Electric utilities need a loadbreak elbow: a plug-in connector that joins an underground cable to a pad-mounted transformer or switch. One lineman must be able to plug it in or pull it off live, standing back with an insulated stick. The stick's hook is 5 mm thick at its point and needs an 18 × 15 mm opening to pull on. From there he must see that this type may be pulled under load, and his detector must show whether the cable is live without unplugging it. Cabinets flood, so the elbow works under water. Its body must be at earth potential. On site he has a crimping tool and a 3 mm wire wrench.

It mates with the IEEE 386 200 A bushing. Working sizes, subject to the standard's drawing: 86 mm from nose to shoulder; taper 42.5 mm across at the shoulder, 3.5° a side; shoulder 66 mm; nose bead 33.5 × 4.5 mm, then a groove 29 × 6.5 mm. Its contact takes a 12.7 mm pin whose metal ends 83 mm in from the nose, led by 45 to 55 mm of non-metal. The cable has a 2 AWG stranded conductor (33.6 mm²) and insulation 15.9 to 18.7 mm across.

The maker is a rubber moulder. Its moulds open in two halves with straight cores; it has no folding cores.

| Target | Value |
|---|---|
| Volume; factory cost | 200,000 a year; under US$20 |
| Service | 8.3 kV to earth, 14.4 kV between phases, 200 A, cable at 90 °C |
| Withstand | 34 kV AC for 1 min; 95 kV impulse |
| Fault | 10 kA, 10 cycles at 60 Hz |
| Force on and off | 220 to 890 N |
| Pull on the grip | 2,200 N |
| Knock on the plug's tip | 50 N sideways |
| Detector coupling | at least 1 pF |
| Depth behind bushing shoulder | 175 mm |
| Reach below bushing axis | 210 mm |
| Width | 80 mm |
| Mass | 1.0 kg |

## Design

## What the stick, the cabinet and the voltage ask

Three loads size this elbow. The electrical one is 95 kV between the conductor and an earthed body at most 80 mm wide. The mechanical one is 2,200 N on the grip, which must pass through rubber. The thermal one is 200 A turning a right angle, with a joint made on site.

I set the origin where the two axes cross: cable towards −x, bushing towards +y. The bushing's shoulder is at y = 107 and its nose at y = 21.

Flooding rules out air as insulation. Every gap between live and earthed parts must be solid rubber, or rubber pressed on a surface. EPDM suits a 90 °C cable, stretches over it, and can be made insulating or conductive, so one family of rubber can bond into one housing.

## Choices that fix the layout

| Choice | Taken | Rejected | Why it loses |
|---|---|---|---|
| Earthed shell | jacket and cable entrance, joined at x = −111 | one moulding | a 41 mm core would have to come out through a 15 mm neck, a stretch of 170% |
| Lock on the bushing | rubber ring in the socket | metal catch | the groove lies 75 mm or more inside the socket, where the stick cannot release a catch |
| Lug | copper head, aluminium barrel | all copper | the barrel's 8.4 cm³ would weigh 75 g instead of 23 g and cost several times as much in metal |
| Grip's anchor | loop with a wide buried plate | plain 12.5 mm loop | 2,200 N on 475 mm² is 4.6 MPa in the rubber; the plate brings it to 1.8 MPa |
| Live check | buried electrode, coupled through insulation | contact on the conductor | it would bring 8.3 kV to the surface |

## Keeping 95 kV inside 6.4 mm of rubber

Air round the crimp and the thread would spark. A semiconductive insert therefore wraps the lug and shares its voltage, so the air there sees no field. It runs 22 mm past the lug onto the cable's insulation. Its ends are rounded.

Between insert and shell the insulation is thinnest at y = 21, where the insert's radius is 19 and the jacket's bore 25.4. At 95 kV the field on the insert is 95 / (19 × ln(25.4/19)) = 17 kV/mm; at 34 kV it is 6 kV/mm. The insulation is injected between insert and shell and bonds to both, because a void there would fail first.

Where the cable's screen ends, the earthed rubber must leave the cable gradually. The entrance grips 16 mm of bare insulation beyond the screen's edge, curves away on a 3 mm radius and opens as a cone to 41 mm. The surface path is 58 mm along the cable and 63 mm along the bushing.

## A socket that holds, seals and lets go

The socket is 1.5 mm smaller in diameter than the bushing's taper, which squeezes out air and water. The locking ring is 28 mm across. It stretches 20% over the 33.5 mm bead, then drops into the groove with a square flank against the bead. A 65 mm cuff, 12 mm deep, seals on the 66 mm shoulder. The conductive jacket runs on over flare and cuff to the rim; ending at y = 97, it would leave the last 22 mm bare insulating rubber. The cable bore is 15 mm, so even the thinnest cable stretches it by 0.9 mm.

## Carrying 200 A round the corner

The barrel has 148 mm² of aluminium round its 8.2 mm bore: 1.4 A/mm². It is friction-welded to the copper head over 201 mm². Beside the threaded hole 55 mm² of copper is left, where about half the current has already passed into the probe: 1.8 A/mm².

The probe is 12.7 mm rod, 127 mm²: 1.6 A/mm². Its 3/8-16 stud pulls a shoulder onto a flat on the head, so the joint conducts through face and thread. A plain pilot, 7.6 × 4.5 mm, lines up the lug before the threads bite, because the lineman cannot see it. A 3.3 mm cross hole takes the wire wrench.

## Letting the arc die

When the elbow is pulled, the arc follows the probe's tip. An acetal follower, 47 mm long and flush with the probe, fills the bushing's bore behind the metal. The arc is confined beside it, and the acetal gives off gas that cools the arc. Acetal alone would have to take sideways knocks at its root, so a 6 mm glass-fibre core runs inside it and 12 mm into the probe. A steel core would carry the voltage to the tip.

## A grip for 2,200 N

The eye is a closed stainless loop, 12.5 × 2 mm. The opening takes the 18 × 15 mm hook space, with 18.3 mm of height at the middle. The crown is 19 mm between corners with a section modulus of 8.3 mm³. Its stress lies between PL/8 and PL/4: 630 to 1,250 MPa. I estimate 940 MPa, so the steel is hardened to a yield near 1,200 MPa. The plate lies 3 mm deep in a 6.5 mm end wall.

## Telling live from dead

A brass electrode with a 22 mm plate sits 7.2 mm from the insert. A conductive rubber cap snaps on its barb and earths it. The cap's tab stands 8.3 mm off its plug, because a flat one with 1.3 mm beneath it would shut out the hook's 5 mm point. The hook is to lift the tab and pull the cap off. A white band on the cable leg marks the loadbreak type.

## Pieces, materials and moulds

| Piece | Material | Process | What it asks of the shape |
|---|---|---|---|
| Jacket, cable entrance | conductive EPDM | rubber injection | bores that free straight cores |
| Insert | semiconductive EPDM | rubber injection | a ring shallow enough to strip |
| Insulation | insulating EPDM | injected between the others | polished cores, no parting line in the socket |
| Test cap | semiconductive EPDM | rubber injection | slit under the tab open to both halves |
| Pulling eye | 17-4PH class stainless, as 17-7PH strip | stamped, wrapped, laser-welded, hardened | one thickness, 3 mm inner bends |
| Band | TPU | injection moulding | soft enough to strip |
| Test electrode | brass C260 | cold heading | round rim, rolled groove |
| Lug head | copper ETP, tinned | cold heading, then milling and tapping | seat and thread cut in one clamping |
| Lug barrel | aluminium 1350, tinned | welded solid, turned, drilled | extra length for the weld |
| Probe | copper ETP, tinned | sawn and turned | rod's skin kept as contact face |
| Follower core | pultruded GRP | sawn and drilled | stock diameter |
| Arc follower | acetal | moulded over the core | tool parts along the axis, so no draft |

The 2 × 12 mm slotted spring pin is bought.

## Building it, and fitting it on site

1. Mould the jacket round the eye; mould insert and entrance.
2. Stretch the jacket over the insert, plug in the entrance, place the electrode, then inject and cure the insulation.
3. Fit band and cap.
4. Weld and machine the lug. Mould the follower on its core; glue and pin the core in the probe.
5. On site, crimp the lug, push it up the greased bore, screw in the probe and wire the earthing tab.

## Check against the brief

| Target | Verdict |
|---|---|
| Depth, reach, width | met: 157.5, 187 and 75 mm, against 175, 210 and 80 |
| Mass | met: about 485 cm³ of rubber at 1.2 g/cm³ is 580 g; with the metal, about 0.8 kg of the 1.0 allowed |
| Hook opening | met: 23 mm wide at 15 mm height, 18.3 mm high at the middle |
| Non-metal lead | met: 47 mm, within 45 to 55; the metal ends 104 − 21 = 83 mm in from the nose, as asked |
| Cable range | met: bore 0.9 to 3.7 mm under the insulation |
| Service at 200 A and 90 °C, switching, under water | to be tested |
| 34 kV and 95 kV | to be tested; the cone's foot is the worst place, estimated at 24 kV/mm on impulse; the field there must be computed before moulds are cut |
| Fault | to be tested; all 10 kA in the stud's 45 mm² root would heat it by about 50 K |
| Force on and off | to be tested; estimated 250 to 350 N on, 300 to 750 N off |
| Grip, 2,200 N | to be tested; about a fifth of the yield is in hand at the estimated 940 MPa, but 1,250 would pass it, so the loop's bending must be worked out first and the strap thickened if need be |
| Knock, 50 N | to be tested; 50 × 47 / 21 = 110 MPa in the core at the probe's mouth, but its cross holes, 6 mm to either side, are weaker: a knock along the outer one gives 50 × 41 / 8.2 = 250 MPa, to be compared with the rod's rated bending strength |
| Coupling, 1 pF | to be tested; estimated 1.0 to 1.1 pF, almost no margin; if it falls short, the electrode's plate must grow or sit nearer the insert |
| Uncovering the test point by stick | to be tested with the stick: 8.3 mm free under the tab, less the hook's 5 mm point, leaves 3.3 mm to spare |
| Earthed body | not yet shown: conductive rubber covers it to the rim at y = 119, but the resistance from there to the earthing tab must be measured |
| Flashover while unplugged live | to be tested on both paths: with the jacket at the rim, the surface path from insert to earth is about 87 mm, against 114 mm if it ended at y = 97, and about 32 mm of air is left between the probe's bare metal and the rim (15 mm along, 29 mm across); if either flashes over, the jacket must end short of the rim, which reopens the question of the earthed body |
| Seen as loadbreak | to be tested: white band |
| Cost at 200,000 a year | not costed, so US$20 isn't shown; aluminium barrel, stock rod and headed blanks serve it, but material, cure times and labour have to be priced |

Two trade-offs remain. The bonded housing cannot be repaired, only replaced whole. The socket rests on working sizes, so the standard's drawing must be checked before any core is cut.

design.py (build123d, millimetres) builds the pieces and their assembly, and ends with product, the parts list, where each made piece names the folder of its shop programs. Its other words: bodies: what moves as one, the first standing still; joins: how the copies of a body hold; joints: a tree, each at 0 in the pose drawn; holds_by: the pair that keeps a setting, or hand, or load; stops: copies that meet at the end of a range; order: each copy with the way it comes from, and how far; show: about six seconds of the product at work; stands: false if it is held, hung or bolted down; mounted: what a wall, door or bench holds; comes_out: pulls right out; in_place: wound, tied or threaded where it sits; limbs: a latch, tab or flap that bends as part of its piece; yearly: how many are made in a year; spec: the ratings, loads, sizes and flows of such a product; tools: tool points with their payload.

FILE: design.py
"""15 kV, 200 A loadbreak elbow. The two axes cross at the origin: the cable leg runs to -x, the bushing leg to +y."""
from functools import cache
from math import radians, tan

from build123d import *


VOLTS = 14400  # between phases; 8300 to earth

# Jacket
WALL, END_WALL, SHIELD_R = 2.5, 6.5, 20.5  # SHIELD_R is the straight bore of the cable leg
HEAD_Y, HEAD_R, JACKET_Y, JACKET_R = -29, 25.5, 97, 31.5
LEG_R, CONE_X, CONE_R = 26, -111, 23.5
CROTCH_R, RIM_R, SEAM_R = 2, 0.5, 0.5
EAR_X, EAR_Y, EAR_W, EAR_R = 16, -40.5, 15.5, 2
BOSS_X, BOSS_Y, BOSS_R, BOSS_ROOT = -63, -26, 16, 20
LAND_R, LAND_W = 27, 11  # raised seat under the band

# Cable entrance: moulded apart from the jacket, so that the cores of both draw straight out
NECK_X, NECK_R, ENTRY_X = -146, 13.5, -187
TAB_X, TAB_Y, TAB_R, TAB_T, TAB_HOLE = -130, 22, 4.5, 4, 3
LAP_R, LAP_L = 22, 8  # spigot in the jacket's mouth
STRESS_X, SCREEN_X = -150, -166  # foot of the stress cone and edge of the cable's screen: the bore is tight between them
STRESS_NOSE, STRESS_RISE = 3, 3  # the earthed cone curves off the cable on this radius, and rises so far before it straightens
ENTRY_R, ENTRY_RAMP, ENTRY_LEAD = 8.25, 5, 1.5  # stretches over the cable's screen

# The mate: IEEE 386 200 A, 15 kV loadbreak bushing insert. Its sizes are estimates, and the standard's drawing governs
BUSHING_L, BUSHING_D, BUSHING_TAPER, BUSHING_SHOULDER = 86, 42.5, 3.5, 66  # BUSHING_D is at the taper's foot
BEAD_D, BEAD_L, GROOVE_D, GROOVE_W = 33.5, 4.5, 29, 6.5  # its nose
TAPER_SQUEEZE, LATCH_SQUEEZE = 0.75, 0.5  # a side: on the taper, and on nose and shoulder

# Insulation
FLARE_Y, CUFF_Y, CUFF_R = 104, 119, 37.5  # the jacket covers flare and cuff to the rim, and CUFF_R is its outside
SHOULDER_Y = 107
FLOOR_Y, MOUTH_R, SKIRT_R = SHOULDER_Y - BUSHING_L, BUSHING_D / 2 - TAPER_SQUEEZE, BUSHING_SHOULDER / 2 - LATCH_SQUEEZE
CABLE_R = 7.5  # stretches over the lug, and over cable insulation of 15.9 to 18.7

# Insert
INSERT_R, INSERT_X, INSERT_BACK, INSERT_HEAD, INSERT_Y, INSERT_RIM = 12, -92, -15.5, 16, 44, 20
RING_LAND, PROBE_PLAY = 3, 0.5  # crest of the locking ring, and room round the probe

# Pulling eye
EYE_T, EYE_W, EYE_Y, EYE_TOP, EYE_SLOPE, EYE_BEND = 2, 12.5, -50.5, 9.5, 55, 3
DIMPLE_D, DIMPLE_H = 7, 1.2
EYE_SIDE, ANCHOR_L, ANCHOR_W, ANCHOR_R, ANCHOR_COVER = 21, 30, 44, 10, 3  # the strap's wide ends are welded into one buried plate
ANCHOR_BLEND, KEY_X, KEY_Z, KEY_D = 0.9, 7.5, 12, 6  # its corners at the strap, and holes that the rubber keys into
ANCHOR_Y = HEAD_Y + ANCHOR_COVER + EYE_T

# Band that marks a loadbreak elbow
BAND_X, BAND_W, BAND_T = -38.5, 14, 1.5  # BAND_T is its height over the seat
BAND_STRETCH = 0.6  # a side

# Capacitive test point
CAP_Y, CAP_R, CAP_T, CAP_HOLE = -38, 15, 2.5, 6  # the cap's pull tab, which stands off the plug to let the hook's 5 mm point under, and its hook hole
CAP_ROOT, CAP_ROOF = -6, 1.2  # the tab is joined to the plug below z = CAP_ROOT
CAP_SEAL, CAP_GRIP, CAP_CATCH, CAP_VENT = 0.3, 0.2, 0.7, 1.5  # squeeze in the well and on the stud, lip behind the barb, air slot
WELL_R, WELL_Y, WELL_LEAD, WELL_BLEND = 13, -22.4, 0.4, 1.2
PLATE_R, PLATE_Y, PLATE_T, PLATE_EDGE = 11, -19.2, 1.6, 0.75
STUD_R, STUD_Y, BARB_R, BARB_Y, BARB_LAND = 8, -26, 9, -24.8, 0.3
LOCATOR_D, LOCATOR_DEPTH = 8, 4  # takes the mould's locating pin, and the detector's tip

# Lug for 2 AWG stranded conductor
LUG_R, LUG_END, WELD_X, BARREL_X, LUG_EDGE, LUG_NOSE = 8, 9, -16, -70, 1, 2.5
SEAT_Y, SEAT_X, RAMP, SINK_D = 4.75, -7.5, 30, 10  # flat for the probe's shoulder, the ramp behind it, and the thread's countersink
CONDUCTOR_D, CONDUCTOR_DEPTH = 8.2, 46

# Probe: 1/2 in contact for the bushing's fingers, stud 3/8-16 UNC
PROBE_R, PROBE_Y, TIP_Y, WRENCH_Y, WRENCH_D = 6.35, 104, 151, 85, 3.3
THREAD_D, PITCH, STUD_L, ROOT_R, RELIEF_W = 9.525, 25.4 / 16, 12.5, 3.8, 2.4
PILOT_L, PILOT_EDGE = 4.5, 0.7  # plain nose that squares the lug before the threads bite
CORE_D, CORE_IN, CORE_SEAT, CORE_BORE, CORE_COVER = 6, 12, 6.1, 13, 3.5
PIN_Y, PIN_D, PIN_L = 98, 2, 12
CORE_HOLE, PEG_YS = 2.5, (110, 138)  # the pin passes one hole; the follower keys into the others
NOSE_L, NOSE_R = 8, 4.5
PILOT_Y = SEAT_Y - STUD_L - PILOT_L
DRILL_POINT = 1 / tan(radians(59))


def spun(axis, *rows):
    """A half section turned about X or Y. Rows are (along, radius), or (along, radius, corner radius)."""
    corners = [Vector(row[0], row[1]) if axis == Axis.X else Vector(row[1], row[0]) for row in rows]
    with BuildPart() as body:
        with BuildSketch() as half:
            Polygon(*corners, align=None)
            for corner, row in zip(corners, rows):
                if len(row) == 3:
                    fillet(half.vertices().sort_by_distance(corner)[0], row[2])
        revolve(axis=axis)
    return body.part


def blended(trunk, branch, blend):
    """Two bodies, blended where they meet."""
    with BuildPart() as body:
        add(trunk)
        add(branch)
        fillet(body.edges(Select.NEW), blend)
    return body.part


def socket_r(y):
    return MOUTH_R - (SHOULDER_Y - y) * tan(radians(BUSHING_TAPER))


def head_room():
    return spun(Axis.Y, (HEAD_Y, 0), (HEAD_Y, HEAD_R - WALL), (JACKET_Y, JACKET_R - WALL),
                (FLARE_Y, CUFF_R - WALL), (CUFF_Y, CUFF_R - WALL), (CUFF_Y, 0))


@cache
def jacket_room():
    """What the insulation fills inside the jacket, up to the floor of the test well."""
    with BuildPart() as room:
        legs = blended(head_room(), spun(Axis.X, (0, 0), (0, SHIELD_R), (CONE_X + LAP_L, SHIELD_R), (CONE_X + LAP_L, 0)), CROTCH_R + WALL)
        add(blended(legs, Pos(BOSS_X) * spun(Axis.Y, (0, 0), (0, WELL_R), (WELL_Y, WELL_R), (WELL_Y, 0)), WELL_BLEND))
        split(bisect_by=Plane.ZX.offset(HEAD_Y + END_WALL))
    return room.part


def test_well():
    return Pos(BOSS_X) * spun(Axis.Y, (BOSS_Y, 0), (BOSS_Y, WELL_R + WELL_LEAD), (BOSS_Y + 2 * WELL_LEAD, WELL_R), (WELL_Y, WELL_R), (WELL_Y, 0))


def lap_room():
    return spun(Axis.X, (CONE_X, 0), (CONE_X, LAP_R), (CONE_X + LAP_L, LAP_R), (CONE_X + LAP_L, 0))


@cache
def jacket_body():
    with BuildPart() as body:
        add(blended(spun(Axis.Y, (HEAD_Y, 0), (HEAD_Y, HEAD_R, RIM_R), (JACKET_Y, JACKET_R), (FLARE_Y, CUFF_R, 1), (CUFF_Y, CUFF_R, 1), (CUFF_Y, 0)),
                    spun(Axis.X, (0, 0), (0, LEG_R), (CONE_X, CONE_R, SEAM_R), (CONE_X, 0)), CROTCH_R))
        with BuildSketch(Plane.XZ.offset(-EAR_Y)):  # ears that carry the eye
            Circle(HEAD_R)
            Rectangle(2 * HEAD_R + 2, EAR_W, mode=Mode.INTERSECT)
            Rectangle(2 * EAR_X, 2 * HEAD_R, mode=Mode.SUBTRACT)
        extrude(amount=EAR_Y - HEAD_Y - END_WALL)
        fillet(body.edges().group_by(Axis.Y)[0], EAR_R)
        add(Pos(BOSS_X) * spun(Axis.Y, (0, 0), (0, BOSS_ROOT), (BOSS_Y, BOSS_R, 0.5), (BOSS_Y, 0)))
        add(Pos(BAND_X) * spun(Axis.X, (-LAND_W / 2, 0), (-LAND_W / 2, LAND_R, 0.5), (LAND_W / 2, LAND_R, 0.5), (LAND_W / 2, 0)))
    return body.part


@cache
def make_jacket():
    with BuildPart() as jacket:
        add(jacket_body())
        for room in (jacket_room(), lap_room(), test_well(), make_pulling_eye()):
            add(room, mode=Mode.SUBTRACT)
    return jacket.part


def stress_cone():
    """What the insulation fills inside the cable entrance."""
    x, r = STRESS_X + STRESS_NOSE / 2, CABLE_R + 0.2
    return spun(Axis.X, (STRESS_X, 0), (STRESS_X, CABLE_R), (x, r, STRESS_NOSE), (x + STRESS_RISE, r + STRESS_RISE, 8),
                (CONE_X, SHIELD_R, 20), (CONE_X + LAP_L, SHIELD_R), (CONE_X + LAP_L, 0))


def entry_bore():
    return spun(Axis.X, (STRESS_X, 0), (STRESS_X, CABLE_R), (SCREEN_X, CABLE_R), (SCREEN_X - ENTRY_RAMP, ENTRY_R),
                (ENTRY_X + 2 * ENTRY_LEAD, ENTRY_R), (ENTRY_X, ENTRY_R + ENTRY_LEAD), (ENTRY_X, 0))


@cache
def entrance_body():
    with BuildPart() as body:
        add([spun(Axis.X, (CONE_X, 0), (CONE_X, CONE_R, SEAM_R), (NECK_X, NECK_R, 10), (ENTRY_X, NECK_R, 1.5), (ENTRY_X, 0)), lap_room()])
        with BuildSketch():  # earthing tab for a 14 AWG wire
            with Locations((TAB_X, TAB_Y), (TAB_X - TAB_R, NECK_R - 2), (CONE_X, LAP_R - TAB_R - 0.5)):
                Circle(TAB_R)
            make_hull()
            with Locations((TAB_X, TAB_Y)):
                Circle(TAB_HOLE / 2, mode=Mode.SUBTRACT)
        extrude(amount=TAB_T / 2, both=True)
    return body.part


def make_cable_entrance():
    with BuildPart() as entrance:
        add(entrance_body())
        add([stress_cone(), entry_bore()], mode=Mode.SUBTRACT)
    return entrance.part


@cache
def insert_body():
    return blended(spun(Axis.Y, (INSERT_BACK, 0), (INSERT_BACK, INSERT_HEAD, 4), (FLOOR_Y, INSERT_RIM - 1), (INSERT_Y, INSERT_RIM, 2.5), (INSERT_Y, 0)),
                   spun(Axis.X, (0, 0), (0, INSERT_R), (INSERT_X, INSERT_R, 4), (INSERT_X, 0)), CROTCH_R)


@cache
def bushing_room():
    """Pocket for the pilot, probe passage, locking ring with its square holding flank, taper and cuff."""
    bottom, pocket, passage = PILOT_Y - PROBE_PLAY, THREAD_D / 2 + PROBE_PLAY, PROBE_R + PROBE_PLAY
    bead, ring, flank = BEAD_D / 2 - LATCH_SQUEEZE, GROOVE_D / 2 - LATCH_SQUEEZE, FLOOR_Y + BEAD_L
    return spun(Axis.Y, (bottom, 0), (bottom, pocket, 1), (0, pocket), (0, passage), (FLOOR_Y, passage, 1),
                (FLOOR_Y, bead, 1.5), (flank, bead, 1), (flank, ring, 1), (flank + RING_LAND, ring, 2), (flank + GROOVE_W, socket_r(flank + GROOVE_W)),
                (SHOULDER_Y, MOUTH_R, 2), (SHOULDER_Y, SKIRT_R, 1.5), (CUFF_Y - 1.5, SKIRT_R), (CUFF_Y, SKIRT_R + 1), (CUFF_Y, 0))


def cable_room():
    return spun(Axis.X, (LUG_END, 0), (LUG_END, CABLE_R, LUG_NOSE), (SCREEN_X, CABLE_R), (SCREEN_X, 0))


@cache
def make_insert():
    with BuildPart() as insert:
        add(insert_body())
        add([bushing_room(), cable_room()], mode=Mode.SUBTRACT)
    return insert.part


@cache
def make_insulation():
    with BuildPart() as insulation:
        add([jacket_room(), stress_cone()])
        for room in (insert_body(), bushing_room(), cable_room(), Pos(BOSS_X) * electrode_body()):
            add(room, mode=Mode.SUBTRACT)
    return insulation.part


def eye_corners():
    """Corners of the strap's outer face, from the crown to one heel."""
    return [(EYE_TOP, EYE_Y), (EYE_SIDE, EYE_Y + (EYE_SIDE - EYE_TOP) * tan(radians(EYE_SLOPE))), (EYE_SIDE, ANCHOR_Y)]


@cache
def make_pulling_eye():
    with BuildPart() as eye:
        with BuildSketch() as loop:
            Polygon(*eye_corners(), *[(-x, y) for x, y in eye_corners()[::-1]], align=None)
            fillet(loop.vertices(), EYE_BEND + EYE_T)
            offset(amount=-EYE_T, mode=Mode.SUBTRACT)
        extrude(amount=EYE_W / 2, both=True)
        for y, mode in ((EYE_Y + EYE_T, Mode.ADD), (EYE_Y, Mode.SUBTRACT)):
            add(spun(Axis.Y, (y, 0), (y, DIMPLE_D / 2 + DIMPLE_H), (y + DIMPLE_H, DIMPLE_D / 2), (y + DIMPLE_H, 0)), mode=mode)
        with BuildSketch(Plane.XZ.offset(-ANCHOR_Y)) as anchor:
            RectangleRounded(ANCHOR_L, ANCHOR_W, ANCHOR_R)
            Rectangle(ANCHOR_L + EYE_T, EYE_W)
            fillet(anchor.vertices().sort_by_distance((0, 0, 0))[:4], ANCHOR_BLEND)
            with GridLocations(2 * KEY_X, 2 * KEY_Z, 2, 2):
                Circle(KEY_D / 2, mode=Mode.SUBTRACT)
        extrude(amount=EYE_T)
    return eye.part


def make_band():
    bore, outside = LAND_R - BAND_STRETCH, LAND_R + BAND_T
    return spun(Axis.X, (-BAND_W / 2, bore), (-BAND_W / 2, outside, 0.5), (BAND_W / 2, outside, 0.5), (BAND_W / 2, bore))


def electrode_body():
    under = PLATE_Y - PLATE_T
    return spun(Axis.Y, (PLATE_Y, 0), (PLATE_Y, PLATE_R, PLATE_EDGE), (under, PLATE_R, PLATE_EDGE), (under, STUD_R),
                (BARB_Y, STUD_R), (BARB_Y, BARB_R), (BARB_Y - BARB_LAND, BARB_R), (STUD_Y, BARB_R - CAP_CATCH), (STUD_Y, 0))


def make_test_electrode():
    with BuildPart() as electrode:
        add(electrode_body())
        with Locations(Plane.XZ.offset(-STUD_Y)):
            Hole(LOCATOR_D / 2, LOCATOR_DEPTH)
    return electrode.part


def make_test_cap():
    """The plug snaps over the electrode's barb, earths it and seals the well. The hook folds the tab up and passes through its hole."""
    top, end, seal, lip, grip = STUD_Y - CAP_ROOF, WELL_Y - 0.2, WELL_R + CAP_SEAL, BARB_R - CAP_CATCH, BARB_R - CAP_GRIP
    with BuildPart() as cap:
        add(spun(Axis.Y, (top, 0), (top, seal), (BOSS_Y + 1.4, seal), (BOSS_Y + 2.2, WELL_R - 0.2), (end, WELL_R - 0.4),
                 (end, BARB_R + 0.1), (BARB_Y + 0.9, lip), (BARB_Y + 0.5, lip), (BARB_Y + 0.1, grip), (STUD_Y, grip), (STUD_Y, 0)))
        with BuildSketch(Plane.XZ.offset(-end)):  # air slot across the lip
            Rectangle(CAP_VENT, BARB_R + 0.5, align=(Align.CENTER, Align.MIN))
        extrude(amount=end - STUD_Y, mode=Mode.SUBTRACT)
        with BuildSketch(Plane.XZ.offset(-top)):  # root of the tab
            Circle(seal)
            with Locations((0, CAP_ROOT)):
                Rectangle(2 * CAP_R, 2 * CAP_R, align=(Align.CENTER, Align.MIN), mode=Mode.SUBTRACT)
        extrude(amount=top - CAP_Y - CAP_T)
        add(spun(Axis.Y, (CAP_Y, CAP_HOLE / 2, 0.5), (CAP_Y, CAP_R, 1.2), (CAP_Y + CAP_T, CAP_R, 1), (CAP_Y + CAP_T, CAP_HOLE / 2)))
    return cap.part


def make_lug_head():
    with BuildPart() as head:
        add(spun(Axis.X, (WELD_X, 0), (WELD_X, LUG_R), (LUG_END, LUG_R, LUG_NOSE), (LUG_END, 0)))
        with BuildSketch():
            Polygon((SEAT_X, SEAT_Y), (LUG_END, SEAT_Y), (LUG_END, 2 * LUG_R), (WELD_X, 2 * LUG_R), (WELD_X, SEAT_Y + (SEAT_X - WELD_X) * tan(radians(RAMP))), align=None)
        extrude(amount=LUG_R, both=True, mode=Mode.SUBTRACT)
        with Locations(Plane.ZX.offset(SEAT_Y)):
            CounterSinkHole(THREAD_D / 2, SINK_D / 2, counter_sink_angle=180 - 2 * RAMP)
    return head.part


def make_lug_barrel():
    r, bottom = CONDUCTOR_D / 2, BARREL_X + CONDUCTOR_DEPTH
    return spun(Axis.X, (WELD_X, 0), (WELD_X, LUG_R), (BARREL_X + LUG_EDGE, LUG_R), (BARREL_X, LUG_R - LUG_EDGE),
                (BARREL_X, r + LUG_EDGE), (BARREL_X + LUG_EDGE, r), (bottom, r), (bottom + r * DRILL_POINT, 0))


def make_probe():
    start, bottom = SEAT_Y - STUD_L, PROBE_Y - CORE_BORE
    with BuildPart() as probe:
        add(spun(Axis.Y, (PILOT_Y, 0), (PILOT_Y, ROOT_R - PILOT_EDGE), (PILOT_Y + PILOT_EDGE, ROOT_R), (start, ROOT_R), (start + THREAD_D / 2 - ROOT_R, THREAD_D / 2),
                 (SEAT_Y - RELIEF_W, THREAD_D / 2), (SEAT_Y - RELIEF_W, ROOT_R), (SEAT_Y, ROOT_R), (SEAT_Y, PROBE_R), (PROBE_Y, PROBE_R),
                 (PROBE_Y, CORE_SEAT / 2), (bottom, CORE_SEAT / 2), (bottom - CORE_SEAT / 2 * DRILL_POINT, 0)))
        with Locations((0, WRENCH_Y)):
            Hole(WRENCH_D / 2)
        with Locations((0, PIN_Y)):
            Hole(PIN_D / 2)
    return probe.part


def make_follower_core():
    with BuildPart() as core:
        with BuildSketch(Plane.ZX.offset(PROBE_Y - CORE_IN)):
            Circle(CORE_D / 2)
        extrude(amount=TIP_Y - CORE_COVER - PROBE_Y + CORE_IN)
        with Locations(*[(0, y) for y in (PIN_Y, *PEG_YS)]):
            Hole(CORE_HOLE / 2)
    return core.part


def follower_body(r):
    return spun(Axis.Y, (PROBE_Y, 0), (PROBE_Y, r), (TIP_Y - NOSE_L, r, 10), (TIP_Y - 0.2, NOSE_R, 2), (TIP_Y, 0))


def make_arc_follower():
    with BuildPart() as follower:
        add(follower_body(PROBE_R))
        add(make_follower_core(), mode=Mode.SUBTRACT)
    return follower.part


def make_spring_pin():
    with BuildPart() as pin:
        with BuildSketch():
            Circle(PIN_D / 2)
            Circle(PIN_D / 2 - 0.4, mode=Mode.SUBTRACT)
            Rectangle(0.2, PIN_D, align=(Align.CENTER, Align.MIN), mode=Mode.SUBTRACT)
        extrude(amount=PIN_L)
    return pin.part


if __name__ == "__main__":
    axes = Location((0, 0, CUFF_R))
    assembly = Compound(children=[
        axes * make_jacket(),  # Jacket-1
        axes * make_cable_entrance(),  # Cable entrance-1
        axes * make_insulation(),  # Insulation-1
        axes * make_insert(),  # Insert-1
        axes * make_pulling_eye(),  # Pulling eye-1
        Location((BAND_X, 0, CUFF_R)) * make_band(),  # Band-1
        Location((BOSS_X, 0, CUFF_R)) * make_test_electrode(),  # Test electrode-1
        Location((BOSS_X, 0, CUFF_R)) * make_test_cap(),  # Test cap-1
        axes * make_lug_head(),  # Lug head-1
        axes * make_lug_barrel(),  # Lug barrel-1
        axes * make_probe(),  # Probe-1
        axes * make_follower_core(),  # Follower core-1
        axes * make_arc_follower(),  # Arc follower-1
        Location((0, PIN_Y, CUFF_R - PIN_L / 2)) * make_spring_pin(),  # Spring pin-1
    ])

thread = {"d": THREAD_D, "pitch": PITCH}
product = {
    "name": "Loadbreak elbow connector, 15 kV 200 A",
    "yearly": 200000,
    "pieces": {
        "Jacket": {"folder": "jacket", "material": "rubber EPDM", "finish": "#26282a rubber"},  # carbon-filled conductive grade
        "Cable entrance": {"folder": "cable_entrance", "material": "rubber EPDM", "finish": "#26282a rubber"},  # carbon-filled conductive grade
        "Insulation": {"folder": "insulation", "material": "rubber EPDM", "finish": "#6b6844 rubber"},  # clay-filled insulating grade
        "Insert": {"folder": "insert", "material": "rubber EPDM", "finish": "black rubber"},  # carbon-filled semiconductive grade
        "Pulling eye": {"folder": "pulling_eye", "material": "stainless steel 17-4PH", "finish": "stainless steel"},
        "Band": {"folder": "band", "material": "TPU", "finish": "#f0f2dc plastic"},
        "Test electrode": {"folder": "test_electrode", "material": "brass C260", "finish": "brass"},
        "Test cap": {"folder": "test_cap", "material": "rubber EPDM", "finish": "#26282a rubber"},  # carbon-filled semiconductive grade
        "Lug head": {"folder": "lug_head", "material": "copper ETP", "finish": "tin", "threads": [{"male": False, **thread, "from": [0, SEAT_Y, 0], "to": [0, -LUG_R, 0]}]},
        "Lug barrel": {"folder": "lug_barrel", "material": "aluminium 1350", "finish": "tin"},
        "Probe": {"folder": "probe", "material": "copper ETP", "finish": "tin",  # hard-drawn temper
                  "threads": [{"male": True, **thread, "from": [0, SEAT_Y - RELIEF_W, 0], "to": [0, SEAT_Y - STUD_L, 0]}]},
        "Follower core": {"folder": "follower_core", "material": "pultruded GRP", "finish": "#d8d8b8 plastic"},
        "Arc follower": {"folder": "arc_follower", "material": "acetal (POM)", "finish": "white plastic"},  # filled, gas-evolving grade
        "Spring pin": {"bought": f"slotted spring pin ISO 8752 {PIN_D} x {PIN_L}", "material": "stainless spring steel 301", "finish": "stainless steel"},
    },
    "bodies": {"housing": ["Jacket-1"], "cap": ["Test cap-1"], "probe": ["Probe-1", "Follower core-1", "Arc follower-1", "Spring pin-1"]},
    "joins": [
        ["Jacket-1", "Pulling eye-1", "overmould"],  # the anchor plate is primed, so that the rubber bonds
        *[["Insulation-1", copy, "overmould"] for copy in ("Jacket-1", "Cable entrance-1", "Insert-1", "Test electrode-1")],  # the lap of jacket and entrance bonds in the same cure; the electrode is primed
        ["Band-1", "Jacket-1", "press"],  # grips by its own stretch, between boss and bushing leg
        ["Lug barrel-1", "Lug head-1", "weld"],  # a rotary friction weld, in which nothing melts
        ["Lug barrel-1", "Insert-1", "press"],  # a greased push fit in stretched rubber, which the probe locks
        ["Arc follower-1", "Follower core-1", "overmould"],
        ["Spring pin-1", "Probe-1", "press"],
        ["Follower core-1", "Probe-1", "glue"],  # epoxy takes up the play; the pin keeps the core in
    ],
    "joints": [
        {"name": "cap", "type": "slide", "on": "housing", "moves": "cap", "at": [BOSS_X, BOSS_Y, CUFF_R], "axis": [0, -1, 0], "range": [0, 25], "comes_out": True, "holds_by": ["Test cap-1", "Test electrode-1"]},
        {"name": "probe", "type": "screw", "on": "housing", "moves": "probe", "at": [0, SEAT_Y, CUFF_R], "axis": [0, 1, 0], "pitch": PITCH, "range": [0, 360 * 11], "comes_out": True},
    ],
    "limbs": [{"name": "tab", "of": "Test cap-1", "box": [[-CAP_R - 1, CAP_Y - 1, CAP_ROOT], [CAP_R + 1, CAP_Y + CAP_T + 0.5, CAP_R + 1]],
               "at": [BOSS_X, CAP_Y + CAP_T / 2, CUFF_R + CAP_ROOT], "axis": [1, 0, 0], "range": [0, 80]}],
    "stops": [{"joint": "cap", "at": 0, "between": ["Test cap-1", "Test electrode-1"]}, {"joint": "probe", "at": 0, "between": ["Probe-1", "Lug head-1"]}],
    "order": [
        {"put": ["Pulling eye-1"]},
        {"put": ["Jacket-1"], "in_place": "poured"},  # injected round the eye in its own tool
        {"put": ["Insert-1"], "from": [0, 1, 0], "travel": 130},  # bent round the corner of the stretched jacket
        {"put": ["Cable entrance-1"], "from": [-1, 0, 0], "travel": 20},
        {"put": ["Test electrode-1"], "from": [0, -1, 0], "travel": 20},  # on the pin of a split core that grips its barb
        {"put": ["Insulation-1"], "in_place": "poured"},  # injected and cured on cores
        {"put": ["Band-1"], "from": [-1, 0, 0], "travel": 160},
        {"put": ["Test cap-1"], "from": [0, -1, 0], "travel": 20},  # greased, like every rubber face that mates
        {"group": "lug", "steps": [{"put": ["Lug head-1"]}, {"put": ["Lug barrel-1"], "from": [-1, 0, 0], "travel": 20}]},
        {"put": ["@lug"], "from": [-1, 0, 0], "travel": 200},  # crimped on the cable first, and pushed in with it
        {"group": "probe", "steps": [{"put": ["Follower core-1"]}, {"put": ["Arc follower-1"], "from": [0, 1, 0], "travel": 50},  # injected over the core, not slid on
                                     {"put": ["Probe-1"], "from": [0, -1, 0], "travel": 20}, {"put": ["Spring pin-1"], "from": [0, 0, 1], "travel": 15}]},
        {"put": ["@probe"], "from": [0, 1, 0], "travel": 130},  # screwed home to 11 to 14 N m with a wire wrench in its cross hole
    ],
    "show": [{"move": {"probe": 2160}, "seconds": 1.5}, {"move": {"probe": 0}, "seconds": 1.5},
             {"move": {"tab": 80}, "seconds": 0.6}, {"move": {"cap": 25}, "seconds": 1}, {"move": {"cap": 0}, "seconds": 1}, {"move": {"tab": 0}, "seconds": 0.6}],
    "stands": False,
    "mounted": ["Insulation-1"],  # the bushing carries the taper, and also holds the insert's locking ring
    "spec": {"volts": VOLTS, "amps": 200, "hz": 60, "ka": 10, "bil_kv": 95, "watts_lost": 3, "ip": 68,  # submersible once on cable and bushing
             "grams": 815, "loads": [{"on": "Pulling eye-1", "newtons": 2224, "way": [0, -1, 0], "at": [0, EYE_Y + EYE_T, CUFF_R]}],
             "mates": [["Insulation-1", "IEEE 386 loadbreak elbow 15 kV 200 A"], ["Probe-1", "IEEE 386 loadbreak probe 12.7"], ["Lug barrel-1", "2 AWG conductor"]],
             "swap": {"pull": [0, -1, 0], "grip": "Pulling eye-1", "live": True, "tools": True}},
}
